We are a start-up that inspects plant rooms, warehouses and data halls for other firms. Today a technician walks each site at night. We need a wheeled inspection robot with a sensor mast that maps a site, follows a set route, and reports pictures, gas readings and temperatures. Three customers are waiting, so the first robots must be with them soon, without a large outlay beforehand.

The robot passes ordinary doors, works in dead-end aisles, and must move sideways along a row of cabinets without turning. It crosses door sills and ramps. People share the space: they will lean on it, push its mast and need to stop it at once. With the power off it must stay put on a ramp, yet one person must be able to push a dead robot aside. It charges itself at a dock, and staff can change its battery.

This is a mid-priced professional machine: reliability comes before the last saving. The maker has a general small-series workshop for metal, sheet and plastics, with regular suppliers for castings, mouldings, gears, extrusions, coatings and electronics.

| Need | Target or limit |
|---|---|
| Volume | 60 a year |
| Size, in every driving position | 700 wide, 850 long, 1,200 mm high at most |
| Aisle in which it turns round | 1.1 m |
| Mass without added instruments | 75 kg at most |
| Added instruments | 5 kg |
| Speed | 1 m/s |
| Ramps and sills | 5°, 20 mm |
| Running time | 6 h |
| Mapping sensor, clear view all round | 0.9 m or more above the floor |
| Sideways push at the mast's top | 140 N, no damage |
| Hand leaning on the body's top | 300 N |
| Kerb knock on a wheel | 500 N |
| Surroundings | dry, indoors, IP20 |

---

**What the floor asks of each wheel**

1. I size at the limit: 75 kg plus 5 kg of instruments is 785 N, or 196 N on each of four wheels. On a 5° ramp the pull is 785 × sin 5° = 68 N. With a 164 mm wheel that is 68 × 0.082 / 4 = 1.4 N m a wheel. The sill governs: to roll over a 20 mm edge the wheel's load acts on a lever of √(82² − 62²) = 54 mm, so 196 × 0.054 = 10.5 N m.

**Moving sideways and still climbing a sill**

2. Two driven wheels with castors can't move sideways. A 75 mm castor with 196 N on it also needs about 370 N of push at a 20 mm edge, and two driven wheels grip with only 2 × 196 × 0.8 = 314 N. Roller wheels do move sideways, but then meet the sill with small rollers, and a roller under 40 mm thick can't climb a 20 mm edge. I choose four wheels that are all driven and steered, 125° each way. At 90° the robot moves sideways; at about 52° it turns on the spot.

3. Steering axes stand 404 mm apart across and 516 mm along. The wheels' middles lie 28 mm further out, which gives a 460 mm track.

**A motor inside the wheel**

4. A geared motor beside each wheel would take room that the wheel sweeps when it steers. A frameless outer-rotor motor fits inside: 1.2 N m/A × 10 A = 12 N m peak, 5 N m rated, with a 5 N m spring-applied brake beside it.

5. The wheel is a pair of tyres with a flat carrier rising between them. An arm on one side would put the wheel's load about 50 mm off its plane; here the load is centred, and one screw frees each drum. The carrier is 8 mm thick between the tyres and 14 mm above them. A 500 N kerb knock has 325 N sideways, which bends the thin root with at most 325 × 0.164 = 53 N m. With the cable groove cut out, that is about 190 MPa. Hence 7075-T6; 6061-T6 would leave a factor of only about 1.4.

**Steering a wheel that stands still**

6. Turning a braked wheel scrubs the tyres: 196 N × 0.8 × about 30 mm = 4.7 N m. An 80 W servo with a 20:1 head and a 20:52 gear pair gives 0.25 × 20 × 2.6 × 0.83 = 11 N m. The hollow steering shaft runs in two 32005 taper bearings. A hardened pin in a groove of the cover stops it at 125°.

7. The wheel's leads climb through the shaft without a slip ring. They twist over 400 mm, where 360° a metre allows 144°.

**Keeping four wheels on the floor**

8. A rigid frame on four wheels rocks, and a lifted wheel neither drives nor brakes. A swing arm would need room under the body, where only 11 mm lies between tyre and base plate. Each steering head therefore slides on two upright 12 mm rods. The load acts 70 mm from the rods, so 196 × 0.070 = 13.7 N m tilts the head. Bushes 128 mm apart turn this into 107 N, shared by two rods.

9. Two springs of 7.7 N/mm carry each corner. Travel is 5 mm down and 6 mm up, which leaves 5 mm between tyre and shell. Urethane rings act from 2.5 mm, and steel sleeves end the stroke. One wheel alone on a 20 mm edge needs 20 / 2 = 10 mm between the diagonals; the stiff rings leave only 5 + 2.6 = 7.6 mm, so another wheel lifts. Softer rings or more droop must be worked out before release.

**A frame that stays when the shell comes off**

10. A load-bearing welded shell would save pieces but close off drives and wiring. I put the loads into an 8 mm base plate, four slotted-profile posts and two bridges that tie the rod tops. The 2 mm shell lifts off. A bearer lies 0.4 mm under the front deck of the lid and catches a leaning hand.

**Seeing over things, and just above the tyres**

11. A lidar on the lid would have the camera in its view, so it caps a fixed 150 mm mast. The gas sensor, which also reads the air's temperature, sits behind the body's fan, in the room air that this draws in: a duct for it in the mast would put the top 92 mm higher, at 1,083 mm, where 716 × 0.202 / 1.083 = 134 N would tip the robot. The dome camera stands below the lidar in a clear polycarbonate tube, with no pillars in front. A 140 N push at the top puts 140 × 0.420 = 59 N m on the six column feet, or 2 × 59 / (6 × 0.0625) = 315 N on the worst M5 screw. The tube sees about 0.7 MPa.

12. Two 270° scanners hang head down in pods at opposite corners. Four tilted sensors watch for drops in the floor.

**Power, stopping and pushing**

13. The pack is 25.6 V, 55 Ah, of which about 1,265 Wh is usable. At a mean 152 W that lasts 1,265 / 152 = 8.3 h; 40 Ah would last 6.05 h when new, with no reserve for ageing. The pack's tunnel reaches down to 85 mm above the floor, and the turned tyres pass it with 3 mm to spare. It slides in from behind onto a floating socket. Two contacts under the front charge it through an ideal diode, so they are dead away from the dock.

14. A stop button on each side removes drive torque, opens two contactors and closes the brakes; with one on the left alone, someone on the right would have to reach over the robot. From 1 m/s the brakes' 20 / 0.082 = 244 N stop 80 kg in 0.16 m, or 0.23 m down the ramp, plus the way covered while they close, which must be measured. The two buttons' contacts lie in series. A held button in the rear wall opens the brakes from a buffer battery, so that a dead robot can be pushed the way its wheels point.

**Making 60 a year**

- Base plate, bridges, stays: laser-cut 6061; rod sockets bored in one set-up, so the rods stand parallel.
- Shell, battery tunnel, side boxes, shelf and the other folded pieces: 2 mm 5052, laser-cut, deburred on both sides, so that no sharp edge is left under the coating, and folded with a 2 mm inside radius; the shell's upright corners are rolled to 20 mm outside.
- Steering housings, covers and carriers: milled. Castings would need patterns and still need every bearing seat cut.
- Drums, axles, sleeves, mast rings: turned. Gears: hobbed from pre-hardened 42CrMo4.
- Pods, plinth, bezels, guards: sintered PA12, which needs no tool.
- Lid: vacuum-formed ABS on one tool; its walls lean to release. Tyres: compression-moulded, 480 equal halves a year from one mould.
- Bought: motors, brakes, bearings, encoders, drives, battery, sensors, switchgear.

**Assembly and service**

1. Fit rods, posts and belly to the base plate.
2. Build four steering heads on the bench, lower them over the rods, add springs, stays and bridges.
3. Build each wheel on its carrier; four screws fix it and mate its plug.
4. Fit drives, boards, rails, shelf and mast foot. Each corner's leads arch over the bridge to a clip on the post, with slack for the travel.
5. Lower the fitted-out shell, then build up the mast, and clip the lid on over it.
6. Slide in the battery, close hatch and panel, test the stop circuit.

Fuses and breaker are reached through the rear panel.

**Check against the brief**

| Target | Verdict |
|---|---|
| 60 a year | not shown: forming tool and tyre mould are the main shaped tools; cost not worked out, nor outlay, hours and lead times, all needed before release |
| Size | met as drawn: 609 × 739 × 991 mm; about 611 wide with wheels turned; the larger pods may each reach (700 − 609) / 2 = 45 mm further out, to be checked with the scanner chosen |
| 1.1 m aisle | met as drawn: the pods sweep 0.91 m; larger ones, 45 mm further out each way, would sweep about 1.04 m, to be checked too |
| 75 kg | not shown yet, 73 kg by estimate: the pieces sum to 4 × 7.4 + 42.1 = 71.7 kg, and the cables add about 1 kg; that leaves 2 kg for rated scanners, larger pods and the instrument plate, still to be summed; weigh the first, which needs ballast if it has less than 72 kg |
| 5 kg of instruments | load met: the springs sink 49 / 4 / 15.4 = 0.8 mm; mounting missed: the shelf has no spare holes and little free area, so each instrument needs a bracket; a drilled plate hung from the upper rails must take them, its room still to be worked out |
| 1 m/s | met: 700°/s at the wheel, or 12.2 × 0.082 = 1.0 m/s, takes about 1.2 × 12.2 = 15 of 25.6 V |
| 5° ramp | met: 1.4 of 5 N m; brakes hold 20 N m against 5.6 |
| 20 mm sill | to be tested: torque suffices, but the edge needs a grip of 0.87 unless the other wheels push; taken aslant, it lifts a wheel until the suspension is changed |
| 6 h | to be tested: 8.3 h by estimate with a new pack; at 80% capacity it leaves 1,265 × 0.8 = 1,012 Wh, or 6.7 h at 152 W; at 73 kg and with rated scanners and instruments the mean draw must be measured, and 6 h allow 168 W |
| Sensor height | met: lidar's middle at 958 mm |
| 140 N on mast | to be tested: with the wheels at 90° the 73 kg robot tips at 716 × 0.202 / 0.991 = 146 N if its body stays upright; on its springs the body leans by about 8 mm in 404, or 1.1°, which takes some 5 mm off the 202 and leaves 716 × 0.197 / 0.991 = 142 N; a push test must confirm so thin a margin; with the wheels straight it tips at about 188 N; column feet and tube hold by calculation, but the tube's lower bond takes about 0.4 MPa, for which an adhesive must be chosen and proved |
| 300 N on top, IP20 | to be tested |
| 500 N on wheel | carrier met by calculation, at 190 of about 500 MPa; whole corner to be tested |
| Sideways travel, pushing when dead | sideways travel met by the steering range; pushing by hand missed where the wheels stand across the push: the brakes open, but the wheels keep the angle at which they stopped, and dragging takes 716 × 0.8 = 573 N; a braked lifting trolley therefore comes with each robot, at most 280 mm wide and 80 mm high when lowered, so that it goes in from the side between the wheels; whether one person can safely lift and move the robot on it is still to be tried, and the buyer asked if it will do |
| Dock, battery change | charging open: the contacts are drawn, the dock must still be designed; battery change met as drawn: two screws free the hatch, and the pack slides out |

Still open:

- At 1 m/s a 20 mm sill drives the suspension onto its steel stops, with an estimated 4.5 kN; the controller takes the sills marked on its map at 0.7 m/s or less. Force and speed must be worked out again for the 73 kg robot. As it can meet an unmarked sill at 1 m/s, the corner must be made to bear that, or the speed limited wherever sills may lie, if the buyer agrees.
- Scanners and drop sensors carry no safety rating, and the scanners look out about 180 mm above the floor, over lower objects. Rated scanners in larger pods must take over, though the 164 mm wheels beneath keep them about as high. The drop sensors must be doubled and cross-checked, and must also stop the robot for low objects, over a width still to be tested.
- The brakes' reduced holding voltage must be measured on the first board.

The model below doesn't have the rated scanners with their larger pods, the doubled drop sensors, the instrument plate, the changed suspension, the trolley or the dock. Next:

1. Hold its release until sensing and suspension are put right, the push test is passed, and cost, outlay, hours and lead times are worked out.
2. Add the instrument plate, design the dock and try the trolley before delivery.
3. Weigh the first robot, against 72 and 75 kg.

design.py (build123d, millimetres) builds the pieces and their assembly, and ends with product, the parts list, where each made piece names the folder of its shop programs. Its other words: bodies: what moves as one, the first standing still; joins: how the copies of a body hold; joints: a tree, each at 0 in the pose drawn; stops: copies that meet at the end of a range; couples: gears, screws, belts and cables; rolls: how it runs on the floor; springs: their two ends; cables: drawn only; order: each copy with the way it comes from, and how far; show: about six seconds of the product at work; along: threaded on before the wire is fixed; bends: pressed aside as the other moves; yearly: how many are made in a year; spec: the ratings, loads, sizes and flows of such a product; drives: what moves each axis; tools: tool points with their payload. Part 1 of 5:

FILE: design.py
"""Wheeled inspection robot: four sprung, steered twin-tyre hub-motor modules under a sheet shell, with a sensor mast.
The front looks to -y; heights are taken from the floor."""

import math

from build123d import *


SHEET = 2  # all bent pieces, with an inside radius of the same size
SLIP = 0.03  # comes off a shaft or pilot that is pushed in by hand
PRESS, SEAT = 0.02, 0.04  # interference of pins and rings, and of the taper bearings' cups in aluminium
LEAD_IN = 0.5
BOND = 0.2  # room for adhesive, and play of printed pieces
PITCH = {3: 0.5, 4: 0.7, 5: 0.8, 6: 1}
CLEAR = {3: 3.4, 4: 4.5, 5: 5.5, 6: 6.6}  # ISO 273, medium
SINK = 2.24  # ISO 10642 head, in diameters

# Shell
SHELL_W, SHELL_L, SHELL_R = 490, 620, 20
SHELL_Z, SHELL_TOP = 175, 528
SEAM, SEAM_X = 0.5, 222  # the shell closes in a seam beside the front left corner
LAMP_X, LAMP_Z, LAMP_W, LAMP_H, LAMP_R = 73, 399, 42, 24, 4
STRIP_Z, STRIP_W, STRIP_H, STRIP_DEEP = 188, 172, 11, 11
SLOT_Y, SLOT_Z, SLOT_W, SLOT_H = 273, 351, 13, 92
VENT_Y, VENT_Z, VENT, VENT_R = -86, 440, 92, 12
SLATS, SLAT_PITCH = 9, 10
FAN_HOLES, FAN_T, FAN_GUARD_T, GRILLE_DEEP = 71.5, 25, 1, 14  # 80 mm fan
SPEAKER_HOLES = 63  # 78 mm loudspeaker
START_Y, START_Z, START_HOLE = -2, 406, 19.2
RELEASE_X, RELEASE_Z = 170, 490  # the button in the rear wall that lets the brakes go
STOP_Y, STOP_Z, STOP_HOLE, STOP_TRAVEL = 241, 460, 22.3, 5  # IEC 60947-5-1 panel hole
PANEL_W, PANEL_H, PANEL_Z, PANEL_LAP = 220, 290, 360, 20  # service panel
PANEL_HOLES = [(x, z) for x in (-101, 101) for z in (-135, 0, 135)]
CLINCH_HOLE = 5.4  # M4 self-clinching nut
BRACKET_X, BRACKET_Y, BRACKET_W, BRACKET_FOOT, BRACKET_H, BRACKET_HOLE = 106, 185, 24, 26, 30, 18
TIE_X = 135  # four more brackets tie the end walls to the bridges
BEZEL_RIM, LENS_T = 2, 2
LAMP_SCREWS, LAMP_BOARD, LAMP_DEEP = [(-25, 0), (25, 0)], (58, 26), 12

# Pods, along the diagonal from the shell's sharp corner
POD_Z, POD_H, POD_W, POD_OUT, POD_R, POD_WALL = 187, 68, 74, 58, 18, 3
POD_SCREW_S, POD_SCREW_Z, POD_CABLE_Z, POD_CABLE_HOLE, POD_PLUG_WAY = 32, (18, 58), 38, 16, 12
SCANNER_X, SCANNER_HEAD, SCANNER_CABLE_Y = 27, 40, 22
SCANNER_HOLES = [(SCANNER_X + x, y) for x in (-19, 19) for y in (-19, 19)]
POD_HOLES = [(x, y) for x, side in ((-12, 29), (30, 29.5)) for y in (-side, side)]

# Lid and plinth: sections as (height, half width, front, rear, corner radius)
LID_H, LID_WALL, LID_EDGE, LID_HOLE = 63, 3.1, 4, 200  # the wall is what forming leaves of a 4 mm sheet
LID = [(0, 245, -310, 310, 20), (25, 243.5, -308.5, 308.5, 19), (LID_H, 218, -260, 292, 19)]
LID_INSIDE = [(0, 241.8, -306.8, 306.8, 16.8), (23.5, 240.4, -305.4, 305.4, 16), (LID_H - LID_WALL, 216.2, -258.8, 289.8, 16)]
LID_TOP = SHELL_TOP + LID_H
GUIDE_X, GUIDE_Y = 150, 200
CLIP_W, CLIP_BASE, CLIP_ARM, CLIP_BARB, SADDLE = 30, 3, 2.5, 0.8, (14, 7)
BEARER_Y, BEARER_L, BEARER_H, BEARER_FLANGE = -150, 400, 22.5, 16  # under the front deck
PLINTH_H, PLINTH_WALL, PLINTH_ROOF, PLINTH_STEP = 84, 3, 4, 68
PLINTH_SEAM = 1  # the groove that runs round under the crown
PLINTH = [(0, 147, -68, 243, 22), (PLINTH_STEP, 143, -44, 243, 22)]
PLINTH_CROWN = [(PLINTH_STEP + PLINTH_SEAM, 143, -44, 223, 22), (PLINTH_H, 133, -26, 221, 16)]
EYE_Z, EYE_W, EYE_H = 33, 20, 16

# Mast
MAST_Y, MAST_D, MAST_WALL = 102, 150, 3
MAST_GAP, MAST_SINK = 1.5, 6  # the mast stands free in the plinth's roof, so that the lid lifts off over it
MAST_Z = LID_TOP + PLINTH_H - MAST_SINK
BASE_H, BASE_BORE, BASE_FLOOR = 68, 140, 5
STATUS_W, STATUS_FLAT, STATUS_SLOT, STATUS_Z = 20, 73, (10, 30), 30  # the slot behind the bar
DECK_RISE, DECK_SPIGOT, PLUG_D, PLUG_ROOM, PLUG_SKIN = 6, 16, 143.8, 128, 4
TUBE_H, FLOOR_FLANGE, FLOOR_SPIGOT, UPPER_H = 100, 2, 12, 46  # only as high as the lidar's interface and its leads need, since a push higher up tips the robot sooner
CAP_BAND, CAP_H, CAP_TOP_D, CAP_SPIGOT, CAP_BORE, CAP_LEDGE = 6, 25, 128, 15, 96, 13
TOP_D, TOP_T = 122, 4
LIDAR_D, RISER_H, LIDAR_H, RISER_PILOT, LIDAR_PILOT = 87, 15, 66, 40, 50
LIDAR_DISC = (24, 0.5)  # the shallow disc in its top
DOME_D, DOME_H, DOME_FLANGE, DOME_FLANGE_D = 100, 84, 6, 106
DOME_SEAMS, DOME_SEAM = (16, 23), 0.5  # two fine rings round the cover's skirt
DOME_EARS, DOME_EAR_R, DOME_EAR_T = (60, 180, 300), 58.5, 2  # the dome goes in from below and hangs under the deck
TILT_H, PAN_RANGE, TILT_RANGE = 45, 170, 30
CABLE_WAY, COLUMN_D, COLUMN_PCD = 40, 14, 125
SIDE_SCREWS, SIDE_SCREW_DOWN, DECK_SCREW_DOWN = (55, 135, 215), 5, 11  # on the far side of the mast
RING_CORD, RING_GROOVE, RING_DEEP, RING_AT = 2, 2.7, 1.5, 3  # ISO 3601 groove for a 2 mm cord, above the screw holes
RING_LEAD, RING_LEAD_ANGLE = 2, 20
LIGHT_SENSOR, LIDAR_WAY = (59, 0), (-41, 41)  # the lidar's lead behind the dome
LIDAR_WAY_D, LIDAR_NOTCH = 16, 6  # an RJ45 plug passes the floor's hole, and its lead is laid into the deck's notch

# Chassis
PLATE_Z, PLATE_T, PLATE_GAP = 175, 8, 1
PLATE_TOP = PLATE_Z + PLATE_T
PLATE_WINDOWS = [(-39, 232, 58, 68), (39, 232, 58, 68), (0, -5, 116, 56), (-40, 54, 90, 30), (-58, -120, 54, 110), (58, -120, 54, 110), (-52, -262, 72, 50)]  # over the battery tunnel
PROFILE, POST_X, POST_Y, POST_H, CROSS_Z = 20, 125, 185, 362, 370
SLOT_LIP, SLOT_DEEP, SLOT_MOUTH, SLOT_WIDE, PROFILE_CORE = 1.8, 6.1, 6, 11, 4.2
PROFILE_SINK_D, PROFILE_SINK = 10, 6.5  # through the slot's lips, so that a screw's head bears on the core
RAIL_Z = PLATE_TOP + POST_H + PROFILE / 2
PLINTH_HOLES = [(x, y) for x in (-POST_X, POST_X) for y in (-28, 205)]
MAST_PLATE_Z, MAST_PLATE_T, MAST_PLATE_L, MAST_PLATE_PITCH = RAIL_Z + PROFILE / 2, 6, 156, 120
COLUMN_H = MAST_Z - MAST_PLATE_Z - MAST_PLATE_T
SHELF_Z, SHELF_W, SHELF_FLANGE, SHELF_SCREW_X = CROSS_Z + PROFILE / 2, 220, 18, 85
BOARD_T, BOARD_LIFT, TERMINAL_H, WASHER_T = 1.6, 10, 10, 1
COLLAR_D, COLLAR_GAP, COLLAR_WALL, MOUTH_W = 75, 1, 2, 42  # each neck turns as a smooth round in a hole of the plate, which it enters by a mouth from outboard
CORNER_GUARD, CORNER_GUARD_R, CORNER_GUARD_HOLES = (13.5, 76, 3), 5, [(32, -33), (32, 33)]  # it shuts that mouth; its holes are taken from the steering axis
LOOM_CLIP_Z, BRAKE_CLIP, BRAKE_LANE = 340, (105, 30), 124  # a corner's leads are clipped to its post, and its brake's lead again to the plate

# Belly
BELLY_Z, TUNNEL_W, TUNNEL_FRONT, TUNNEL_REAR = 85, 190, -300, 284  # the turned tyres pass 3 beside the tunnel
TUNNEL_TAB, TUNNEL_TABS, TUNNEL_SCREW_X, TUNNEL_SCREW_Y = 16, (185, 280), 107, (205, 265)
BOX_Z, BOX_X, BOX_HALF, BOX_LEAN, BOX_TAB = 110, 225, 132, 71, 20
BOX_HOLES = [(x, y) for x in (125, 200) for y in (-170, 170)]
HATCH_TAB, HATCH_HOLES, PAD_T = 16, [(-60, 298), (60, 298)], 6
BATTERY, BATTERY_FRONT = (182, 476, 84), -196  # 2 of play, which the socket's float takes up
GRIP, GRIP_Z, GRIP_LIP, GRIP_HOOK = (100, 34, 24), 14, 6, 16  # fingers go in under the lip and hook up behind it
PACK_KEY, PACK_KEY_AT, PACK_KEY_HOLES = (10, 30, 10), (-70, 260), [(0, -8), (0, 8)]  # off centre at the tunnel's mouth
PACK_BUTTON, PACK_BUTTON_HOLE = (70, 45), 20  # the pack's on and off button, across and above its base
SOCKET, SOCKET_HOLES = (96, 24, 30), [(-36, 0), (36, 0)]
CHARGE_Y, CHARGE_BLOCK, CONTACT_X, CONTACT_D, CONTACT_H = -250, (110, 40, 10), 26, 24, 6
CHARGE_SCREWS, CONTACTS = [(-48, 0), (48, 0)], [(-CONTACT_X, 0), (CONTACT_X, 0)]
DROP_W, DROP_H, DROP_Z, DROP_REAR = 26, 14, 158, (-45, 199)  # a black window on each side of the robot
DROP_TILT, DROP_BACK, DROP_SENSOR, DROP_HOLES = 25, 12, (36, 14, 10), [(-14, 0), (14, 0)]  # they see the floor 300 or more beyond the wheels

# Wheel: z runs outboard along the axle from the middle of the carrier, y points up
WHEEL_D, WHEEL_W, TYRE_GAP = 164, 90, 10  # the groove is wide enough to pass the carrier
DRUM_D, DRUM_BORE, DRUM_STEP, DRUM_END, DRUM_FACE, DRUM_BOSS_D, DRUM_BOSS = 136, 128, 122, 34, 37, 28, 44.5
DRUM_NOSE_D, DRUM_NOSE = 26, 24  # the nose is on the axle 2 before the magnets reach the stator
WEB_FACE, WEB_TAPER = 40.5, (30, 48)  # the drum's web is thicker toward the axle, so that a kerb doesn't shut the labyrinth
TONGUE_BORE, TONGUE_H, DRUM_MOUTH, DRUM_MOUTH_DEEP, TONGUE_GAP = 123, 6, 132, 3.5, 0.5  # a stepped tongue on each face of the carrier reaches into its drum
SCRAPER_W, SCRAPER_L, SCRAPER_ANGLE, SCRAPER_HOLES, SCRAPER_SEAT, SCRAPER_THREAD = 9.2, 42, 40, (18, 30), 4, 7.5  # in the groove between the tyres
RING_D, HUB_CAP_D, HUB_CAP_BACK, HUB_CAP_BOSS, RING_PRESS = 100, 90, 41, 49, 0.08
CARRIER_T, NECK_W, NECK_FOOT, NECK_TOP, CARRIER_BORE, CARRIER_THREAD = 8, 38, 82, 112, 44, 10
NECK_T, NECK_STEP, NECK_FILLET, NECK_THREAD, NECK_COUNTERBORE = 14, 84.5, 3, 12.5, 12.2  # above the tyres the neck is thicker
CONNECTOR_Y, CONNECTOR, CONNECTOR_NOSE = 98.5, (14, 16), (11, 13, 8)  # it mates as the carrier is screwed on
SOCKET_BACK, SOCKET_SCREW_X, SOCKET_SINK, SOCKET_THREAD = -17, -11, 5, 6.5  # the socket lies in a slot of the steering shaft that is open below
NECK_HOLES = [(x, CONNECTOR_Y + y) for x in (-12, 12) for y in (-6.5, 6.5)]
GROOVE_W, GROOVE_DEEP, GROOVE_TOP, WINDOW, WINDOW_Y, POCKET_R = 15, 5.8, CONNECTOR_Y + CONNECTOR[1] / 2, (20, 19), 51.5, 4
WHEEL_LEADS = {"brake": (2.5, -5.9), "phases": (4.5, -2.1), "hall": (3.5, 2.1), "encoder": (3, 5.7)}  # diameter, and place across the groove
GUARD, GUARD_Y, GUARD_T = (20, 21), 70.5, 1
STATOR_D, STATOR_BORE, STACK, STACK_Z, TEETH, POLES = 114, 70, 18, 11.5, 27, 30
HUB_FLANGE_D, HUB_END, HUB_RECESS_D, HUB_SHOULDER, HUB_PCD = 76, 31, 56, 30, 56
BRAKE_PCD, BRAKE_D, BRAKE_L, BRAKE_BORE = 72, 83, 27, 31.5  # its flange shuts the inboard bearing in
AXLE_D, AXLE_COLLAR, AXLE_END, BEARING_D, BEARING_W, BEARING_Z = 17, 20, 44, 35, 10, (-4, 13)  # sealed 6003 bearings, clearance C3
WAVE_WASHER_OD, WAVE_WASHER_ID, WAVE_WASHER_T, WAVE_WASHER_HIGH = 34.6, 29, 0.4, 1.7  # 60 N on the outboard bearing, which floats
DRUM_KEY, DRUM_KEY_Z, BRAKE_KEY, BRAKE_KEY_Z = (5, 14), 33, (6, 14), -14  # DIN 6885 A, width and length
READER_ANGLE, READER_R, READER_PITCH, READER_H = 35, 52.5, 18, 25

# Steering head: x runs outboard from the steering axis, z up from the housing's underside
STEER_X, STEER_Y, HEAD_Z, OFFSET, STEER_RANGE = 202, 258, 197, 28, 125  # the wheels stand symmetric, and only as far out as the heads fit in the shell
DROOP, BUMP, BUFFER_TOUCH = 5, 6, 2.5  # on the hard stops the tyres pass 5 under the shell's edge and the base plate
RODS, ROD_D, ROD_SOCKET, ROD_THREAD, ROD_FLATS = [(-42, 34), (-42, -34)], 12, 3, 16, (10, 10)  # f7, as the wrapped bushes ask; each end stands in a bored socket; spanner flats at the top
SLEEVE_D, SLEEVE_SEAT, SLEEVE_L, BUSH_D, BUSH_L, BUSH_BOSS = 22, 20, 143, 14, 15, 14  # wrapped bushes, one at each end of an H7 bore, 128 apart
SPIGOT_D, SPIGOT_H, STOP_FLANGE, STOP_NECK_D, STOP_BORE = 18, 3, 2, 14, 12.4  # a steel stop sleeve caps each guide sleeve
TAIL, TAIL_R = [(-63, 22), (-63, -22)], 7
HOUSING_H, HOUSING_R, HOUSING_NOSE_R, HOUSING_STEP, COVER_T, COVER_BORE = 71, 38, 29, 46, 6, 36  # the cover lifts off over the encoder ring
CUP_D, CUP_SEATS, CUP_SHOULDER, TAPER_T = 47, (23, 38), 40, 15  # 32005 bearings
GEAR_ROOM_D, PINION_ROOM_D, GEAR_ROOM_Z, PILOT_BEARING = 70, 31, 52, (10, 19, 5)  # 6800 bearing, clearance C3
PILOT_SEAT_D, PILOT_SEAT_DEEP = PILOT_BEARING[1], PILOT_BEARING[2] + 0.5  # H7: the outer ring slides in, and floats clear of the shoulder
MOTOR_SHAFT_D = PILOT_BEARING[0] + PRESS / 2  # k6: the inner ring is tight on it
RELIEF_X, RELIEF_D, RELIEF_DEEP = -47, 34, 42
MODULE, GEAR_TEETH, PINION_TEETH, BACKLASH = 1.25, 52, 20, 0.08
PINION_X = -MODULE * (GEAR_TEETH + PINION_TEETH) / 2
GEAR_Z, GEAR_HUB, GEAR_H, GEAR_BORE, GEAR_KEY, PINION_H, PINION_KEY = 53, 2, 14, 24, (5, 12), 16, 3
STOP_PIN_R, STOP_PIN_D, STOP_GROOVE_W, STOP_GROOVE_DEEP = 24, 5, 6, 3.5
FLANGE_D, FLANGE_Z, SEAL_D, JOURNAL_D, NUT_D, NUT_H, RING_SEAT_D, RING_Z, SHAFT_TOP, SHAFT_BORE = 56, (-28, -1), 30, 25, 20, 9.6, 17, 77.5, 89, 12
RING_HUB_D, RING_H, RING_SCREW_Z, READER_SOCKET = 27, 11, 8.5, 27
LEAD_BUSH_BORE, LEAD_BUSH_DEEP, LEAD_BUSH_H = 9, 8, 4  # it keeps the wheel's leads off the shaft's edge
MOTOR_PILOT, MOTOR_PCD, MOTOR_L = 28, 35, 150
COVER_HOLES = [(-20, -37), (-20, 37), *TAIL]
COVER_DOWELS, DOWEL_D, DOWEL_DEEP, COVER_THREAD = [(-58, -28), (-58, 28)], 4, 8, 12
READER_HOLES = [(29.5, -10), (29.5, 10)]
SPRING_WIRE, SPRING_D, SPRING_COILS, SPRING_FITTED, SPRING_FREE = 2.2, 22, 4, 26, 33  # 7.7 N/mm, 54 N fitted
COVER_TOP = HOUSING_H + COVER_T
SPRING_Z = SLEEVE_L + STOP_FLANGE
BRIDGE_Z, BRIDGE_T, BRIDGE_WAIST, BRIDGE_FORK, BRIDGE_EAR, BRIDGE_HEEL = HEAD_Z + SPRING_Z + SPRING_FITTED, 6, 30, 46, 11, 120
STAY_X, STAY_T, STAY_LEG, STAY_FEET, STAY_TOP, STAY_END, STAY_THREAD = 125, 8, 10, 40, 10, 16, 13.5  # feet and top screws lie this far from its middle
PAD_D, PAD_BORE, BUFFER_D, BUFFER_BORE, BUFFER_H = 24, 11.7, 16.5, 13.8, 14  # urethane of 95 Shore A; squeezed flush with its sleeve, a bump stop still clears the spring

# Rubber-lined P-clip 12, M5, and nylon P-clip 3, M4
P_CLIP_D = 12  # diameter of the cable, pipe or hose that it holds
P_CLIP_W = 12  # width of the steel band
P_CLIP_T = 0.8  # thickness of the band
P_CLIP_LINER = 1.5  # thickness of the rubber under the band
P_CLIP_BEND = 1.5  # inner radius of the upper leg's bend
P_CLIP_HOLE = 5.3  # screw hole
P_CLIP_HX = 13.5  # from the bundle's axis to the screw
P_CLIP_END = 19.5  # from the bundle's axis to the legs' end
P_CLIP_RUN = 5.93  # straight rubber on the lower leg
P_CLIP_ARC = 289  # how far the rubber goes round the loop
P_CLIP_WIDE = 14.4  # width over the rubber
P_CLIP_NYLON_D = 3  # diameter of the cable or bundle that it holds
P_CLIP_NYLON_W = 10  # width of the band
P_CLIP_NYLON_T = 1.2  # thickness of the band
P_CLIP_NYLON_BEND = 1  # inner radius of the upper leg's bend
P_CLIP_NYLON_HOLE = 4.4  # screw hole
P_CLIP_NYLON_HX = 9.5  # from the cable's axis to the screw
P_CLIP_NYLON_END = 14.5  # from the cable's axis to the legs' end

UP, DOWN = (Align.CENTER, Align.CENTER, Align.MIN), (Align.CENTER, Align.CENTER, Align.MAX)
CUT, FLIP, CENTRE = Mode.SUBTRACT, Rot(180, 0, 0), [(0, 0)]


def polar(radius, angles):
    return [(radius * math.cos(math.radians(a)), radius * math.sin(math.radians(a))) for a in angles]


def corners(width, length):
    return [(x * width / 2, y * length / 2) for x in (-1, 1) for y in (-1, 1)]


def above(z, points=CENTRE):
    """Places on a face that looks up."""
    return [Pos(x, y, z) for x, y in points]


def below(z, points=CENTRE):
    """Places on a face that looks down."""
    return [Pos(x, y, z) * FLIP for x, y in points]


def around(d, z, angles):
    """Places on a round wall, looking outward."""
    return [Rot(0, 0, a) * Pos(d / 2, 0, z) * Rot(0, 90, 0) for a in angles]


def within(frames, places):
    return [frame * place for frame in frames for place in places]


def plan(frames, points):
    """Where points of these frames lie in the robot's plan."""
    return [(round(p.position.X, 3), round(p.position.Y, 3)) for p in within(frames, above(0, points))]


# Holes and frames that several pieces share
HUB_HOLES = polar(HUB_PCD / 2, (45, 135, 225, 315))
BRAKE_HOLES = polar(BRAKE_PCD / 2, (30, 150, 270))
WHEEL_READER = Rot(0, 0, READER_ANGLE) * Pos(READER_R, 0, -CARRIER_T / 2) * FLIP
WHEEL_READER_HOLES = [(0, -READER_PITCH / 2), (0, READER_PITCH / 2)]
MOTOR_HOLES = polar(MOTOR_PCD / 2, (45, 135, 225, 315))
COLUMNS = polar(COLUMN_PCD / 2, range(30, 360, 60))
DOME_HOLES, TOP_HOLES, LIDAR_HOLES = polar(DOME_EAR_R, DOME_EARS), polar(54, (45, 135, 225, 315)), polar(35, (0, 90, 180, 270))
CORNERS = {"front left": (1, -1), "rear left": (1, 1), "rear right": (-1, 1), "front right": (-1, -1)}
HEADS = [Pos(x * STEER_X, y * STEER_Y, HEAD_Z) * Rot(0, 0, 90 - 90 * x) for x, y in CORNERS.values()]
AXLE = Pos(OFFSET, 0, WHEEL_D / 2 - HEAD_Z) * Plane.YZ.location
WHEELS = [head * AXLE for head in HEADS]
FRONT, LEFT, REAR, RIGHT = [Rot(0, 0, a) * Pos(0, -half, 0) * Plane.XZ.location for a, half in zip((0, 90, 180, 270), (SHELL_L / 2, SHELL_W / 2) * 2)]
LAMPS = [FRONT * Pos(x, LAMP_Z) for x in (-LAMP_X, LAMP_X)]
STRIP, PANEL = FRONT * Pos(0, STRIP_Z), REAR * Pos(0, PANEL_Z)
SLOTS = [LEFT * Pos(-SLOT_Y, SLOT_Z), RIGHT * Pos(SLOT_Y, SLOT_Z), LEFT * Pos(SLOT_Y, SLOT_Z), RIGHT * Pos(-SLOT_Y, SLOT_Z)]
VENTS = [LEFT * Pos(VENT_Y, VENT_Z), RIGHT * Pos(-VENT_Y, VENT_Z)]
START, STOP, RELEASE = LEFT * Pos(START_Y, START_Z), LEFT * Pos(STOP_Y, STOP_Z), REAR * Pos(RELEASE_X, RELEASE_Z)
STOPS = [STOP, RIGHT * Pos(-STOP_Y, STOP_Z)]  # one on each side
NOSE_EYE, LEFT_EYE, RIGHT_EYE = [Rot(0, 0, a) * Pos(0, y, DROP_Z) * Plane.XZ.location for a, y in ((0, TUNNEL_FRONT), (90, -BOX_X), (270, -BOX_X))]
DROP_EYES = {"front": NOSE_EYE, "left": LEFT_EYE, "right": RIGHT_EYE, "rear": REAR * Pos(*DROP_REAR)}
DROP_SEAT = Pos(0, (DROP_BACK - SHEET / 2) * math.tan(math.radians(DROP_TILT)), -DROP_BACK) * Rot(DROP_TILT, 0, 0)
DROPS, DROP_BEND = within(DROP_EYES.values(), [DROP_SEAT]), -DROP_SENSOR[2] - 7
PODS = [Rot(0, 0, a) * Pos(SHELL_W / 2, SHELL_L / 2, POD_Z) * Rot(0, 0, 45) for a in (0, 180)]
POD_SCREWS = [Rot(0, 0, a) * Pos(0, a / 45 * POD_SCREW_S, z) * Rot(0, -90, 0) for a in (-45, 45) for z in POD_SCREW_Z]
POD_CABLE = POD_SCREWS[2] * Pos(POD_CABLE_Z - POD_SCREW_Z[0], 0) * FLIP
BRACKETS = [wall * Pos(x, PLATE_TOP, -SHEET) * Rot(-90, 0, 0) for wall, s in ((FRONT, BRACKET_X), (LEFT, BRACKET_Y), (REAR, BRACKET_X), (RIGHT, BRACKET_Y)) for x in (-s, s)]
TIES = [wall * Pos(x, BRIDGE_Z + BRIDGE_T, -SHEET) * Rot(-90, 0, 0) for wall in (FRONT, REAR) for x in (-TIE_X, TIE_X)]
BRIDGES = [Rot(0, 0, a) * Pos(0, STEER_Y, BRIDGE_Z) for a in (180, 0)]
STAYS = [Pos(x * STAY_X, y * STEER_Y, PLATE_TOP) for x, y in CORNERS.values()]
MAST = Pos(0, MAST_Y, MAST_Z)
DECK = MAST * Pos(0, 0, BASE_H)
DOME = DECK * Pos(0, 0, DECK_RISE)
FLOOR = DECK * Pos(0, 0, TUBE_H)
CAP = FLOOR * Pos(0, 0, FLOOR_FLANGE + UPPER_H)
EYE_LEAN = math.degrees(math.atan2(PLINTH[1][2] - PLINTH[0][2], PLINTH_STEP))
EYE = Pos(0, PLINTH[0][2] + EYE_Z * math.tan(math.radians(EYE_LEAN)), EYE_Z) * Rot(90 - EYE_LEAN, 0, 0)
POSTS = corners(2 * POST_X, 2 * POST_Y)

# Bought electrics: size, and the sockets on top by name
SOCKET_H = 6
DRIVE = (97, 150, 32), {"motor": (-24, 52), "wheel": (-8, 52), "steer": (8, 52), "angle": (24, 52), "logic": (0, 12), "supply": (-30, -45), "resistor": (-36, -10), "can in": (10, -52), "can out": (30, -52)}
BREAKER = (36, 85, 70), {"in+": (-9, -30), "in-": (9, -30), "out+": (-9, 30), "out-": (9, 30)}
CONTACTOR = (45, 80, 85), {"front": (0, -30), "rear": (0, 30), "coil": (-12, 0), "bypass": (12, -12)}
SAFETY = (45, 100, 110), {"interlock": (-12, -38), "k1": (-12, -12), "k2": (-12, 12), "supply": (-12, 38), "can": (0, -25), "reset": (0, 0), "front": (12, -38), "net": (12, -12), "stop": (12, 12), "rear": (12, 38)}
CONVERTER_12 = (32, 90, 100), {"in": (0, -34), "computer": (0, 20), "switch": (0, 0), "board": (0, -17)}
CONVERTER_5 = (18, 90, 55), {"in": (0, -34), "out": (0, -15)}
COMPUTER = (190, 150, 55), {"supply": (80, -62), "net": (-60, -62), "board": (-10, -62), "camera": (20, -62), "audio": (-82, -62)}
SWITCH = (96, 70, 28), {"supply": (36, -20), "safety": (-36, -20), "router": (12, -20), "computer": (-30, 22), "camera": (10, 22), "lidar": (34, 22)}
ROUTER = (96, 70, 30), {"supply": (36, 22), "net": (-30, -20), "left": (36, -22), "right": (10, -22)}
INERTIAL = (40, 52, 18), {"can": (10, 0)}
INTERFACE = (44, 72, 24), {"net": (-10, 12), "lidar": (8, 0)}
RELEASE_BATTERY = (62, 100, 34), {"plus": (-10, 25), "minus": (10, 25)}
CHARGE_GUARD = (50, 26, 14), {"in": (-16, 0), "out": (16, 0)}
DRIVE_HOLES, INERTIAL_HOLES, INTERFACE_HOLES, RESISTOR_HOLES = [(-38, -70), (38, 70)], [(0, -21), (0, 21)], [(0, -31), (0, 31)], [(-20, -11), (20, 11)]
COMPUTER_HOLES, SMALL_UNIT_HOLES = corners(100, 100), [(-32, 0), (32, 0)]
RELEASE_BATTERY_HOLES, CHARGE_GUARD_HOLES = [(0, -45), (0, 45)], [(-18, 0), (18, 0)]
DRIVES = [Pos(x * 178, y * 85, PLATE_TOP) * Rot(0, 0, 90 - 90 * y) for x, y in CORNERS.values()]
RESISTORS = [Pos(x * 165, y * 60, PLATE_Z) * Rot(0, 0, 90 - 90 * x) * FLIP for x, y in CORNERS.values()]
RESISTOR_WAY = [(-49, 0)]
DIN_L, DIN_H, DIN_HOLES = 236, 7.5, [(-80, 0), (80, 0)]  # EN 60715 rail, 35 x 7.5
DIN = Pos(0, 125, PLATE_TOP)
BREAKER_AT, K1_AT, K2_AT, SAFETY_AT, CONVERTER_12_AT, CONVERTER_5_AT = [DIN * Pos(x, 0, DIN_H) for x in (-97, -53, -4, 44, 83, 109)]
INERTIAL_AT, SOCKET_AT = Pos(0, -130, PLATE_TOP), Pos(0, BATTERY_FRONT - SOCKET[1] / 2, BELLY_Z + SHEET)
PRECHARGE_AT, RELEASE_BATTERY_AT, CHARGE_GUARD_AT = Pos(62, 55, PLATE_TOP), Pos(62, -235, PLATE_TOP), Pos(-60, -282, BELLY_Z + SHEET)
BATTERY_WAY, LEAD_WAY = 40, 10
SHELF_TOP = SHELF_Z + SHEET
COMPUTER_AT, SWITCH_AT, ROUTER_AT = Pos(0, 95, SHELF_TOP), Pos(-52, -45, SHELF_TOP), Pos(52, -45, SHELF_TOP)
INTERFACE_AT, GAS = Pos(12, 0, PLUG_SKIN - DECK_RISE), (24, 30, 14)

# The maker's boards: size, fixing holes and connectors
POWER_BOARD, POWER_HOLES, POWER_AT = (170, 100), corners(158, 88) + [(0, -12)], Pos(0, 232, PLATE_TOP + BOARD_LIFT)
POWER_PLUGS = {"plus": (-58, -35), "minus": (-34, 36), "to contactors": (-38, -35), "from contactors": (0, 36), "front left": (70, -8), "rear left": (70, 20), "rear right": (-70, 20), "front right": (-70, -8), "interlock": (-10, -38), "safety": (15, -38), "12 V": (40, -38), "5 V": (65, -38)}
INTERLOCK_BOARD, INTERLOCK_HOLES, INTERLOCK_AT = (150, 80), corners(140, 70), Pos(0, -5, PLATE_TOP + BOARD_LIFT)
INTERLOCK_PLUGS = {**{f"{corner} {kind}": (x * across, y * 32) for corner, (x, y) in CORNERS.items() for kind, across in (("drive", 53), ("brake", 34))},
                   "front": (-16, -32), "left": (67, 0), "right": (-67, 0), "rear": (15, 32), "battery": (16, -32), "stop": (0, -32), "button": (-16, 32), "supply": (0, 32), "safety": (0, 0)}
CONTROL_BOARD, CONTROL_HOLES, CONTROL_AT = (120, 64), corners(110, 54), Pos(0, -130, SHELF_Z + BOARD_LIFT)
CONTROL_PLUGS = {"supply": (40, 24), "status": (22, 24), "computer": (0, 24), "can": (-22, 24), "inertial": (-40, 24), "right lamp": (-40, -24), "strip": (-22, -24), "pack": (-2, -24), "left lamp": (18, -24), "fan": (38, -24), "light": (-52, 0), "gas": (52, 0)}
LAMP_WIRES = (0, -8)
STANDOFF_HOLE = 4.2  # M3 self-clinching standoff


# Features

def rod(d, z0, z1, at=CENTRE, mode=Mode.ADD):
    with Locations(*above(z0, at)):
        Cylinder(d / 2, z1 - z0, align=UP, mode=mode)


def bore(d, z0, z1, at=CENTRE):
    rod(d, z0, z1, at, CUT)


def slab(w, l, z0, z1, at=CENTRE, r=0, mode=Mode.ADD):
    with BuildSketch(Plane.XY.offset(z0)) as outline:
        with Locations(*at):
            SlotOverall(max(w, l), min(w, l), rotation=90 * (l > w)) if 2 * r == min(w, l) else RectangleRounded(w, l, r) if r else Rectangle(w, l)
    extrude(outline.sketch, z1 - z0, dir=(0, 0, 1), mode=mode)


def drilled(d, depth, places):
    with Locations(*places):
        Cylinder(d / 2, depth, align=DOWN, mode=CUT)


def tapped(m, depth, places):
    """A blind thread, drilled three pitches deeper."""
    drilled(m, depth, places)
    drilled(m - PITCH[m], depth + 3 * PITCH[m], places)


def countersunk(m, depth, places):
    drilled(CLEAR[m], depth, places)
    with Locations(*places):
        Cone(0, SINK * m / 2, SINK * m / 2, align=DOWN, mode=CUT)


def lead_in(d, places):
    with Locations(*places):
        Cone(d / 2, d / 2 + LEAD_IN, LEAD_IN, align=DOWN, mode=CUT)


def broken(outline):
    """An outline of (radius, z) corners; a third number chamfers that corner."""
    points = []
    for before, (r, z, *chamfered), after in zip(outline[-1:] + outline[:-1], outline, outline[1:] + outline[:1]):
        for other in (before, after) if chamfered else ():
            share = chamfered[0] / math.dist(other[:2], (r, z))
            points.append((r + (other[0] - r) * share, z + (other[1] - z) * share))
        points += [] if chamfered else [(r, z)]
    return points


def turned(outline, mode=Mode.ADD):
    with BuildSketch(Plane.XZ) as section:
        Polygon(*broken(outline), align=None)
    revolve(section.sketch, Axis.Z, mode=mode)


def sleeve(d, inside, z0, z1, edge=0.3):
    """The outline of a plain ring with broken edges."""
    return [(inside / 2, z0, edge), (d / 2, z0, edge), (d / 2, z1, edge), (inside / 2, z1, edge)]


def wrapped(circles, z=0):
    """The face that a band round these (x, y, radius) circles encloses, taken anticlockwise."""
    runs = []
    for (x0, y0, r0), (x1, y1, r1) in zip(circles, circles[1:] + circles[:1]):
        out = math.atan2(y1 - y0, x1 - x0) - math.acos((r0 - r1) / math.hypot(x1 - x0, y1 - y0))
        runs.append([(x + r * math.cos(out), y + r * math.sin(out)) for x, y, r in ((x0, y0, r0), (x1, y1, r1))])
    with BuildSketch(Plane.XY.offset(z)) as face:
        with BuildLine():
            for run, following in zip(runs, runs[1:] + runs[:1]):
                TangentArc(run[1], following[0], tangent=Line(*run) % 1)
        make_face()
    return face.sketch


def sections(rows, inset=0):
    faces = []
    for z, half, front, rear, r in rows:
        with BuildSketch(Plane.XY.offset(z)) as face:
            with Locations((0, (front + rear) / 2)):
                RectangleRounded(2 * (half - inset), rear - front - 2 * inset, r - inset)
        faces.append(face.sketch)
    return faces


def flange(sheet, a, b, angle, leg):
    """Bends the edge a to b of a sheet that lies on this plane, to the edge's left, and adds a flat leg.
    Gives the leg's plane: x along the edge, the leg toward -y."""
    start, end = sheet.from_local_coords(a), sheet.from_local_coords(b)
    along = (end - start).normalized()
    hinge = Axis(start + sheet.z_dir * (2 * SHEET if angle > 0 else -SHEET), along * (-1 if angle > 0 else 1))
    edge = Face(Wire.make_polygon([start, end, end + sheet.z_dir * SHEET, start + sheet.z_dir * SHEET]))
    revolve(edge, hinge, abs(angle))
    turned_edge = Face.make_rect(1, 1, Plane(start, along, sheet.z_dir)).rotate(hinge, abs(angle))
    plane = Plane(turned_edge.center(), along, turned_edge.normal_at())
    if leg:
        with Locations(plane):
            Box((end - start).length, leg, SHEET, align=(Align.MIN, Align.MAX, Align.MIN))
    return plane


def involute(count, z):
    """Spur teeth at 20 degrees, with a tooth on +x."""
    pitch = MODULE * count / 2
    base, tip, root = pitch * math.cos(math.radians(20)), pitch + MODULE, pitch - 1.25 * MODULE
    inv = lambda r: math.tan(a := math.acos(min(base / r, 1))) - a
    half = lambda r: math.degrees((math.pi * MODULE / 2 - BACKLASH) / (2 * pitch) + inv(pitch) - inv(r))
    foot = max(base, root)
    with BuildSketch(Plane.XY.offset(z)) as teeth:
        with BuildLine():
            for k in range(count):
                at = lambda r, side, tooth=k: polar(r, [360 * tooth / count + side * half(r)])[0]
                for side in (-1, 1):
                    ThreePointArc(at(foot, side), at((foot + tip) / 2, side), at(tip, side))
                    if root < base:
                        Line(at(root, side), at(foot, side))
                Line(at(tip, -1), at(tip, 1))
                Line(at(root, 1), at(root, -1, k + 1))
        make_face()
    return teeth.sketch


def keyway(d, width, z0, z1):
    """A hub's keyway on +x, as deep as DIN 6885 has it for this key; the hollow steering shaft takes a small key, to keep its wall."""
    slab(keyway_top(d, width), width, z0, z1, [(keyway_top(d, width) / 2, 0)], mode=CUT)


def keyway_top(d, width):
    return d / 2 + {3: 1.4, 5: 2.3, 6: 2.8}[width]


def key_floor(d, key):
    return d / 2 - {5: 3, 6: 3.5}[key[0]]


def key_place(d, key, z):
    return Pos(key_floor(d, key), 0, z) * Rot(0, 90, 0)


# Wheel

NECK_FACE, GROOVE_FLOOR = CARRIER_T / 2 - NECK_T, GROOVE_DEEP - CARRIER_T / 2
RAMP_ANGLE = math.degrees(math.atan2(NECK_FOOT, NECK_W / 2) - math.acos(DRUM_D / 2 / math.hypot(NECK_FOOT, NECK_W / 2)))
RAMPS = [Rot(0, turn, 0) * Rot(0, 0, RAMP_ANGLE) * Pos(DRUM_D / 2, 0) * Plane.YZ.location for turn in (0, 180)]  # the flats from the carrier's disc to its neck: x along them, z out of them
SCRAPER_AT = [(x, 0) for x in SCRAPER_HOLES]
TONGUE_STEPS = [(DRUM_MOUTH / 2 - TONGUE_GAP, CARRIER_T / 2 + DRUM_MOUTH_DEEP), (DRUM_BORE / 2 - TONGUE_GAP, CARRIER_T / 2 + TONGUE_H)]  # radius and top


def tongue(side):
    """The fixed half of a labyrinth, with 0.5 of room across and 1 along the axle; it is packed with grease."""
    for r, top in TONGUE_STEPS:
        turned([(TONGUE_BORE / 2, side * CARRIER_T / 2), (r, side * CARRIER_T / 2), (r, side * top), (TONGUE_BORE / 2, side * top)])


def carrier_outline():
    touch = polar(DRUM_D / 2, [RAMP_ANGLE])[0]
    with BuildSketch(Plane.XY.offset(NECK_FACE)) as outline:
        with BuildLine():
            Polyline(touch, (NECK_W / 2, NECK_FOOT), (NECK_W / 2, NECK_TOP), (-NECK_W / 2, NECK_TOP), (-NECK_W / 2, NECK_FOOT), (-touch[0], touch[1]))
            ThreePointArc((-touch[0], touch[1]), (0, -DRUM_D / 2), touch)
        make_face()
        fillet([v for v in outline.vertices() if abs(v.Y - NECK_FOOT) < 0.01], 10)
    return outline.sketch


def make_carrier():
    """The flat arm that rises between the two tyres and thickens above them; brake and reader on -z, motor on +z."""
    face, r = CARRIER_T / 2, DRUM_D / 2
    with BuildPart() as carrier:
        extrude(carrier_outline(), NECK_T, dir=(0, 0, 1))
        with BuildSketch(Plane.YZ), Locations((NECK_STEP, -face)):
            RectangleRounded(WHEEL_D, NECK_T, NECK_FILLET, align=Align.MAX)
        extrude(amount=r, both=True, mode=CUT)
        with BuildSketch(Plane.XZ.offset(-NECK_TOP)):  # the neck's back is round about the steering axis, and runs on into the collar
            with Locations((0, -OFFSET)):
                Circle(COLLAR_D / 2)
            Rectangle(NECK_W, COLLAR_D, align=(Align.CENTER, Align.MIN), mode=Mode.INTERSECT)
        extrude(amount=NECK_TOP - NECK_STEP)
        for side in (-1, 1):
            tongue(side)
        bore(CARRIER_BORE, -face, face)
        lead_in(CARRIER_BORE, above(face))
        slab(*WINDOW, -face, face, [(0, WINDOW_Y)], POCKET_R, CUT)
        slab(GROOVE_W, GROOVE_TOP - WINDOW_Y, NECK_FACE, GROOVE_FLOOR, [(0, (GROOVE_TOP + WINDOW_Y) / 2)], POCKET_R, CUT)
        slab(*GUARD, NECK_FACE, GUARD_T - face, [(0, GUARD_Y)], POCKET_R, CUT)
        countersunk(5, CARRIER_T, below(-face, HUB_HOLES))
        bore(NECK_COUNTERBORE, face, COLLAR_D / 2 - OFFSET, NECK_HOLES)
        countersunk(5, NECK_T, above(face, NECK_HOLES))
        bore(4, -face, face, BRAKE_HOLES)
        bore(3, -face, face, plan([WHEEL_READER], WHEEL_READER_HOLES))
        tapped(3, SCRAPER_THREAD, within(RAMPS, above(0, SCRAPER_AT)))
    return carrier.part


def make_cable_guard():
    """It covers the groove, and carries the tongue across it."""
    size, face = [side - 2 * BOND for side in GUARD], -CARRIER_T / 2
    with BuildPart() as guard:
        tongue(-1)
        slab(*size, NECK_FACE, face, [(0, GUARD_Y)], POCKET_R, Mode.INTERSECT)
        slab(*size, face, face + GUARD_T, [(0, GUARD_Y)], POCKET_R)
    return guard.part


def make_scraper():
    """It fills the groove between the tyres up to the tread, and its nose lifts out what they bring round."""
    nose = math.tan(math.radians(SCRAPER_ANGLE))
    with BuildPart() as scraper:
        with BuildSketch(Plane.XZ):
            Polygon((0, 0), (SCRAPER_L, 0), (SCRAPER_L, SCRAPER_L * nose), align=None)
            with Locations((0, -DRUM_D / 2)):
                Circle(WHEEL_D / 2, mode=Mode.INTERSECT)
        extrude(amount=SCRAPER_W / 2, both=True)
        bore(CLEAR[3], 0, SCRAPER_SEAT, SCRAPER_AT)
        bore(6, SCRAPER_SEAT, SCRAPER_L, SCRAPER_AT)
    return scraper.part


POTTING_Y, LEAD_Z = (WINDOW_Y + WINDOW[1] / 2, CONNECTOR_Y - CONNECTOR[1] / 2 + BOND), (GUARD_T + GROOVE_DEEP - CARRIER_T) / 2


def make_lead_potting():
    """It fills the groove round the leads, from the window to the plug, and peels out for a repair."""
    length = POTTING_Y[1] - POTTING_Y[0]
    with BuildPart() as potting:
        slab(GROOVE_W, length, GUARD_T - CARRIER_T / 2, GROOVE_FLOOR, [(0, sum(POTTING_Y) / 2)])
        for d, x in WHEEL_LEADS.values():
            drilled(d, length, [Pos(x, POTTING_Y[0], LEAD_Z) * Rot(90, 0, 0)])
    return potting.part


def make_wheel_plug():
    """z = 0 is the face between carrier and steering shaft."""
    w, l, long = CONNECTOR_NOSE
    with BuildPart() as plug:
        slab(GROOVE_W - 2 * BOND, CONNECTOR[1] - 2 * BOND, 0, GROOVE_FLOOR - NECK_FACE, r=POCKET_R)
        slab(w, l, -long, 0, r=w / 2)
        chamfer(plug.edges().group_by(Axis.Z)[0], 1)
    return plug.part


HUB_SEAT, AXLE_SEAT = (BEARING_D + PRESS) / 2, (AXLE_D + PRESS / 2) / 2  # H7 and k5
HUB_WEB, HUB_RECESS = (BEARING_Z[0] + BEARING_W, BEARING_Z[1] - WAVE_WASHER_HIGH), BEARING_Z[1] + BEARING_W + LEAD_IN
STATOR_HUB = [(HUB_SEAT, BEARING_Z[0], LEAD_IN), ((CARRIER_BORE - SLIP) / 2, BEARING_Z[0], LEAD_IN), ((CARRIER_BORE - SLIP) / 2, CARRIER_T / 2), (HUB_FLANGE_D / 2, CARRIER_T / 2, LEAD_IN),
              (HUB_FLANGE_D / 2, STACK_Z), (STATOR_BORE / 2 - SLIP, STACK_Z), (STATOR_BORE / 2 - SLIP, HUB_END, 1), (HUB_RECESS_D / 2, HUB_END, LEAD_IN), (HUB_RECESS_D / 2, HUB_RECESS),
              (HUB_SEAT, HUB_RECESS, LEAD_IN), (HUB_SEAT, HUB_WEB[1]), (HUB_SHOULDER / 2, HUB_WEB[1]), (HUB_SHOULDER / 2, HUB_WEB[0]), (HUB_SEAT, HUB_WEB[0])]


def make_stator_hub():
    with BuildPart() as hub:
        turned(STATOR_HUB)
        tapped(5, CARRIER_THREAD, below(CARRIER_T / 2, HUB_HOLES))
    return hub.part

AXLE_OUTLINE = [(0, -AXLE_END), ((AXLE_D - SLIP) / 2, -AXLE_END, LEAD_IN), ((AXLE_D - SLIP) / 2, -DRUM_NOSE), (AXLE_COLLAR / 2, -DRUM_NOSE, 0.3), (AXLE_COLLAR / 2, BEARING_Z[0], 0.3), (AXLE_SEAT, BEARING_Z[0]),
                (AXLE_SEAT, BEARING_Z[1] + BEARING_W), ((AXLE_D - SLIP) / 2, DRUM_NOSE), ((AXLE_D - SLIP) / 2, AXLE_END, LEAD_IN), (0, AXLE_END)]
AXLE_KEYS = [(AXLE_D, DRUM_KEY, DRUM_KEY_Z), (AXLE_D, DRUM_KEY, -DRUM_KEY_Z), (AXLE_COLLAR, BRAKE_KEY, BRAKE_KEY_Z)]
END_THREAD = 14


def make_axle():
    with BuildPart() as axle:
        turned(AXLE_OUTLINE)
        for d, (width, length), z in AXLE_KEYS:
            with BuildSketch(Plane(key_place(d, (width, length), z))):
                SlotOverall(length, width)
            extrude(amount=width, mode=CUT)
        tapped(6, END_THREAD, above(AXLE_END) + below(-AXLE_END))
    return axle.part


BEARING_SPACER = sleeve(22, AXLE_D + 0.2, 0, BEARING_Z[1] - BEARING_Z[0] - BEARING_W)


def wave(radius):
    turns, swing = [math.radians(10 * i) for i in range(36)], (WAVE_WASHER_HIGH - WAVE_WASHER_T) / 2
    return Edge.make_spline([(radius * math.cos(a), radius * math.sin(a), swing + swing * math.cos(3 * a)) for a in turns], periodic=True)


def make_wave_washer():
    with BuildPart() as washer:
        extrude(Face.make_surface_from_curves(wave(WAVE_WASHER_ID / 2), wave(WAVE_WASHER_OD / 2)), amount=WAVE_WASHER_T, dir=(0, 0, 1))
    return washer.part


def make_bearing_spacer():
    with BuildPart() as spacer:
        turned(BEARING_SPACER)
    return spacer.part


DRUM = [(DRUM_BORE / 2, TYRE_GAP / 2 + DRUM_MOUTH_DEEP, 0.3), (DRUM_MOUTH / 2, TYRE_GAP / 2 + DRUM_MOUTH_DEEP), (DRUM_MOUTH / 2, TYRE_GAP / 2, 0.3), (DRUM_D / 2, TYRE_GAP / 2, LEAD_IN),
        (DRUM_D / 2, DRUM_FACE, LEAD_IN), (WEB_TAPER[1], DRUM_FACE), (WEB_TAPER[0], WEB_FACE), ((DRUM_BOSS_D - SLIP) / 2, WEB_FACE), ((DRUM_BOSS_D - SLIP) / 2, DRUM_BOSS, LEAD_IN),
        (AXLE_D / 2, DRUM_BOSS, 0.3), (AXLE_D / 2, DRUM_NOSE, LEAD_IN), (DRUM_NOSE_D / 2, DRUM_NOSE), (DRUM_NOSE_D / 2, DRUM_END), (DRUM_STEP / 2, DRUM_END), (DRUM_STEP / 2, STACK_Z + STACK), (DRUM_BORE / 2, STACK_Z + STACK)]


def make_drum():
    with BuildPart() as drum:
        turned(DRUM)
        keyway(AXLE_D, DRUM_KEY[0], DRUM_NOSE, DRUM_BOSS)
    return drum.part


def make_tyre():
    """One half of a wheel's tread, with the ribbed side wall that runs in to the trim ring."""
    r, side, seat, lip = WHEEL_D / 2, WHEEL_W / 2, DRUM_D / 2, RING_D / 2 + 0.5
    with BuildPart() as tyre:
        with BuildSketch(Plane.XZ):
            with BuildLine():
                Polyline((lip, side - 2), (lip, DRUM_FACE), (seat, DRUM_FACE), (seat, TYRE_GAP / 2), (r - 1, TYRE_GAP / 2), (r, TYRE_GAP / 2 + 1), (r, side - 14))
                ThreePointArc((r, side - 14), (r - 3, side - 6), (r - 11, side - 1.5))
                Polyline((r - 11, side - 1.5), (r - 12, side), (r - 15, side))
                ThreePointArc((r - 15, side), (r - 20, side - 3), (r - 25, side - 2))
                ThreePointArc((r - 25, side - 2), (r - 28.5, side - 1), (lip, side - 2))
            make_face()
        revolve(axis=Axis.Z)
    return tyre.part


HUB_CAP = [(DRUM_BOSS_D / 2, HUB_CAP_BACK, LEAD_IN), ((HUB_CAP_D + RING_PRESS) / 2, HUB_CAP_BACK, LEAD_IN), ((HUB_CAP_D + RING_PRESS) / 2, DRUM_BOSS, LEAD_IN), (18, DRUM_BOSS), (14, HUB_CAP_BOSS),
           (0, HUB_CAP_BOSS), (0, DRUM_BOSS), (DRUM_BOSS_D / 2, DRUM_BOSS)]
RING_LIP, RING_BACK = HUB_CAP_D / 2 - 2, HUB_CAP_BACK - 2  # the lip lies behind the cap, so that the ring can't come off
TRIM_RING = [(RING_LIP, RING_BACK, LEAD_IN), (RING_D / 2, RING_BACK, LEAD_IN), (RING_D / 2, WHEEL_W / 2, LEAD_IN), (HUB_CAP_D / 2, WHEEL_W / 2, LEAD_IN), (HUB_CAP_D / 2, HUB_CAP_BACK), (RING_LIP, HUB_CAP_BACK)]


def make_hub_cap():
    with BuildPart() as cap:
        turned(HUB_CAP)
        countersunk(6, HUB_CAP_BOSS - DRUM_BOSS, above(HUB_CAP_BOSS))
    return cap.part


def make_trim_ring():
    with BuildPart() as ring:
        turned(TRIM_RING)
    return ring.part


def make_stator_stack():
    r = STATOR_D / 2
    with BuildPart() as stack:
        with BuildSketch(Plane.XY.offset(STACK_Z)):
            Circle(r)
            Circle(r - 2.5, mode=CUT)
            with PolarLocations(r, TEETH, 180 / TEETH):
                Rectangle(8, 2.5, mode=CUT)
            with PolarLocations(r - 10, TEETH):
                Rectangle(17, 5)
            Circle(STATOR_BORE / 2 + 5)
            Circle(STATOR_BORE / 2, mode=CUT)
        extrude(amount=STACK)
    return stack.part


def make_windings():
    r = STATOR_D / 2
    with BuildPart() as windings:
        with PolarLocations(r - 9.75, TEETH), Locations((0, 0, STACK_Z + STACK / 2)):
            Box(12.5, 9, STACK + 7)
            Box(13, 5, STACK, mode=CUT)
        turned([(r - 15.5, STACK_Z - 4), (r - 5, STACK_Z - 4), (r - 5, STACK_Z - 3), (r - 15.5, STACK_Z - 3)])  # the ring of links between the coils
    return windings.part


def make_hall_board():
    with BuildPart() as board:
        with BuildSketch(Plane.XY.offset(STACK_Z - 4 - BOARD_T)):
            SlotArc(Edge.make_circle(STATOR_D / 2 - 9, start_angle=65, end_angle=115), 14)
        extrude(amount=BOARD_T)
    return board.part


def make_magnet_ring():
    r = STATOR_D / 2 + 0.5
    with BuildPart() as ring:
        with BuildSketch(Plane.XY.offset(STACK_Z)):
            Circle(DRUM_BORE / 2 - SLIP)
            Circle(r + 3, mode=CUT)
            with PolarLocations(r + 2, POLES):
                Rectangle(4, 10)
        extrude(amount=STACK)
    return ring.part


def make_wheel_encoder_ring():
    with BuildPart() as ring:
        turned(sleeve(DRUM_BORE - 2 * SLIP, 2 * READER_R + 16, STACK_Z + STACK - 8, STACK_Z + STACK))
    return ring.part


def make_wheel_encoder_reader():
    with BuildPart() as reader:
        slab(13, 26, 0, READER_H, r=3)
        bore(CLEAR[3], 0, READER_H, WHEEL_READER_HOLES)
        bore(6, READER_H - 6, READER_H, WHEEL_READER_HOLES)
    return reader.part


def make_brake():
    """Flange, armature and coil body on three sleeves; z = 0 lies on the carrier."""
    with BuildPart() as brake:
        for z0, z1 in ((0, 3), (8, 12), (12.3, BRAKE_L)):
            rod(BRAKE_D, z0, z1)
        holes = [(x, -y) for x, y in BRAKE_HOLES]
        rod(8, 0, 13, holes)
        slab(8, 3, 4, 16, [(-4, -BRAKE_D / 2)])
        bore(BRAKE_BORE, 0, BRAKE_L)
        bore(CLEAR[4], 0, BRAKE_L, holes)
        bore(7.5, BRAKE_L - 4.5, BRAKE_L, holes)
    return brake.part


def make_brake_rotor():
    with BuildPart() as rotor:
        rod(60, 3.15, 7.85)
        rod(30, 2, 18)
        bore(AXLE_COLLAR + SLIP, 2, 18)
        keyway(AXLE_COLLAR, BRAKE_KEY[0], 2, 18)
    return rotor.part


# Steering head

def head_outline(r, z=0):
    return wrapped([(0, 0, r), (*RODS[0], BUSH_BOSS), *[(*at, TAIL_R) for at in TAIL], (*RODS[1], BUSH_BOSS)], z)


def make_steering_housing():
    pinion = [(PINION_X, 0)]
    with BuildPart() as housing:
        extrude(head_outline(HOUSING_NOSE_R), HOUSING_STEP)
        extrude(head_outline(HOUSING_R, HOUSING_STEP), HOUSING_H - HOUSING_STEP)
        bore(GEAR_ROOM_D, GEAR_ROOM_Z, HOUSING_H)
        bore(PINION_ROOM_D, GEAR_ROOM_Z, HOUSING_H, pinion)
        bore(CUP_D - SEAT, 0, CUP_SEATS[0])
        bore(CUP_D - SEAT, CUP_SEATS[1], GEAR_ROOM_Z)
        bore(CUP_SHOULDER, *CUP_SEATS)
        bore(PILOT_SEAT_D, GEAR_ROOM_Z - PILOT_SEAT_DEEP, GEAR_ROOM_Z, pinion)
        bore(PILOT_BEARING[1] - 3, GEAR_ROOM_Z - PILOT_BEARING[2] - 1, GEAR_ROOM_Z, pinion)
        bore(SLEEVE_SEAT, 0, HOUSING_H, RODS)
        bore(RELIEF_D, 0, RELIEF_DEEP, [(RELIEF_X, 0)])
        lead_in(CUP_D - SEAT, below(0) + above(GEAR_ROOM_Z))
        lead_in(SLEEVE_SEAT, above(HOUSING_H, RODS))
        lead_in(PILOT_SEAT_D, above(GEAR_ROOM_Z, pinion))
        tapped(4, COVER_THREAD, above(HOUSING_H, COVER_HOLES))
        drilled(DOWEL_D - PRESS, DOWEL_DEEP, above(HOUSING_H, COVER_DOWELS))
        drilled(DOWEL_D - 0.2, DOWEL_DEEP + 0.6, above(HOUSING_H, COVER_DOWELS))
    return housing.part


# The sleeve is set in retaining compound, so that its bore keeps its size; its shoulder takes the spring and the stop
GUIDE_SLEEVE = [(BUSH_D / 2, 0, LEAD_IN), ((SLEEVE_SEAT - SLIP) / 2, 0, LEAD_IN), ((SLEEVE_SEAT - SLIP) / 2, HOUSING_H), (SLEEVE_D / 2, HOUSING_H), (SLEEVE_D / 2, SLEEVE_L - SPIGOT_H - BOND),
                ((SPIGOT_D - SLIP) / 2, SLEEVE_L - SPIGOT_H - BOND), ((SPIGOT_D - SLIP) / 2, SLEEVE_L, 0.3), (BUSH_D / 2, SLEEVE_L, 0.3)]


def make_guide_sleeve():
    """It holds one rod's two bushes far apart, and carries the stop sleeve on its end."""
    with BuildPart() as guide:
        turned(GUIDE_SLEEVE)
    return guide.part


STOP_H, BUFFER_Z = SPRING_FITTED - BUMP, SPRING_FITTED - BUFFER_TOUCH - BUFFER_H
STOP_SLEEVE = [(SPIGOT_D / 2, -STOP_FLANGE - SPIGOT_H, 0.3), (SPRING_D / 2, -STOP_FLANGE - SPIGOT_H, 0.3), (SPRING_D / 2, 0), (BUFFER_D / 2, 0), (BUFFER_D / 2, BUFFER_Z), (STOP_NECK_D / 2, BUFFER_Z),
               (STOP_NECK_D / 2, STOP_H, 0.1), (STOP_BORE / 2, STOP_H), (STOP_BORE / 2, -STOP_FLANGE), (SPIGOT_D / 2, -STOP_FLANGE)]


def make_stop_sleeve():
    """It seats the spring on z = 0 and guides it, and wears the bump stop on its neck, whose end meets the bridge as the hard stop."""
    with BuildPart() as stop:
        turned(STOP_SLEEVE)
    return stop.part


STOP_SWING = STEER_RANGE - math.degrees((STOP_GROOVE_W - STOP_PIN_D) / 2 / STOP_PIN_R)
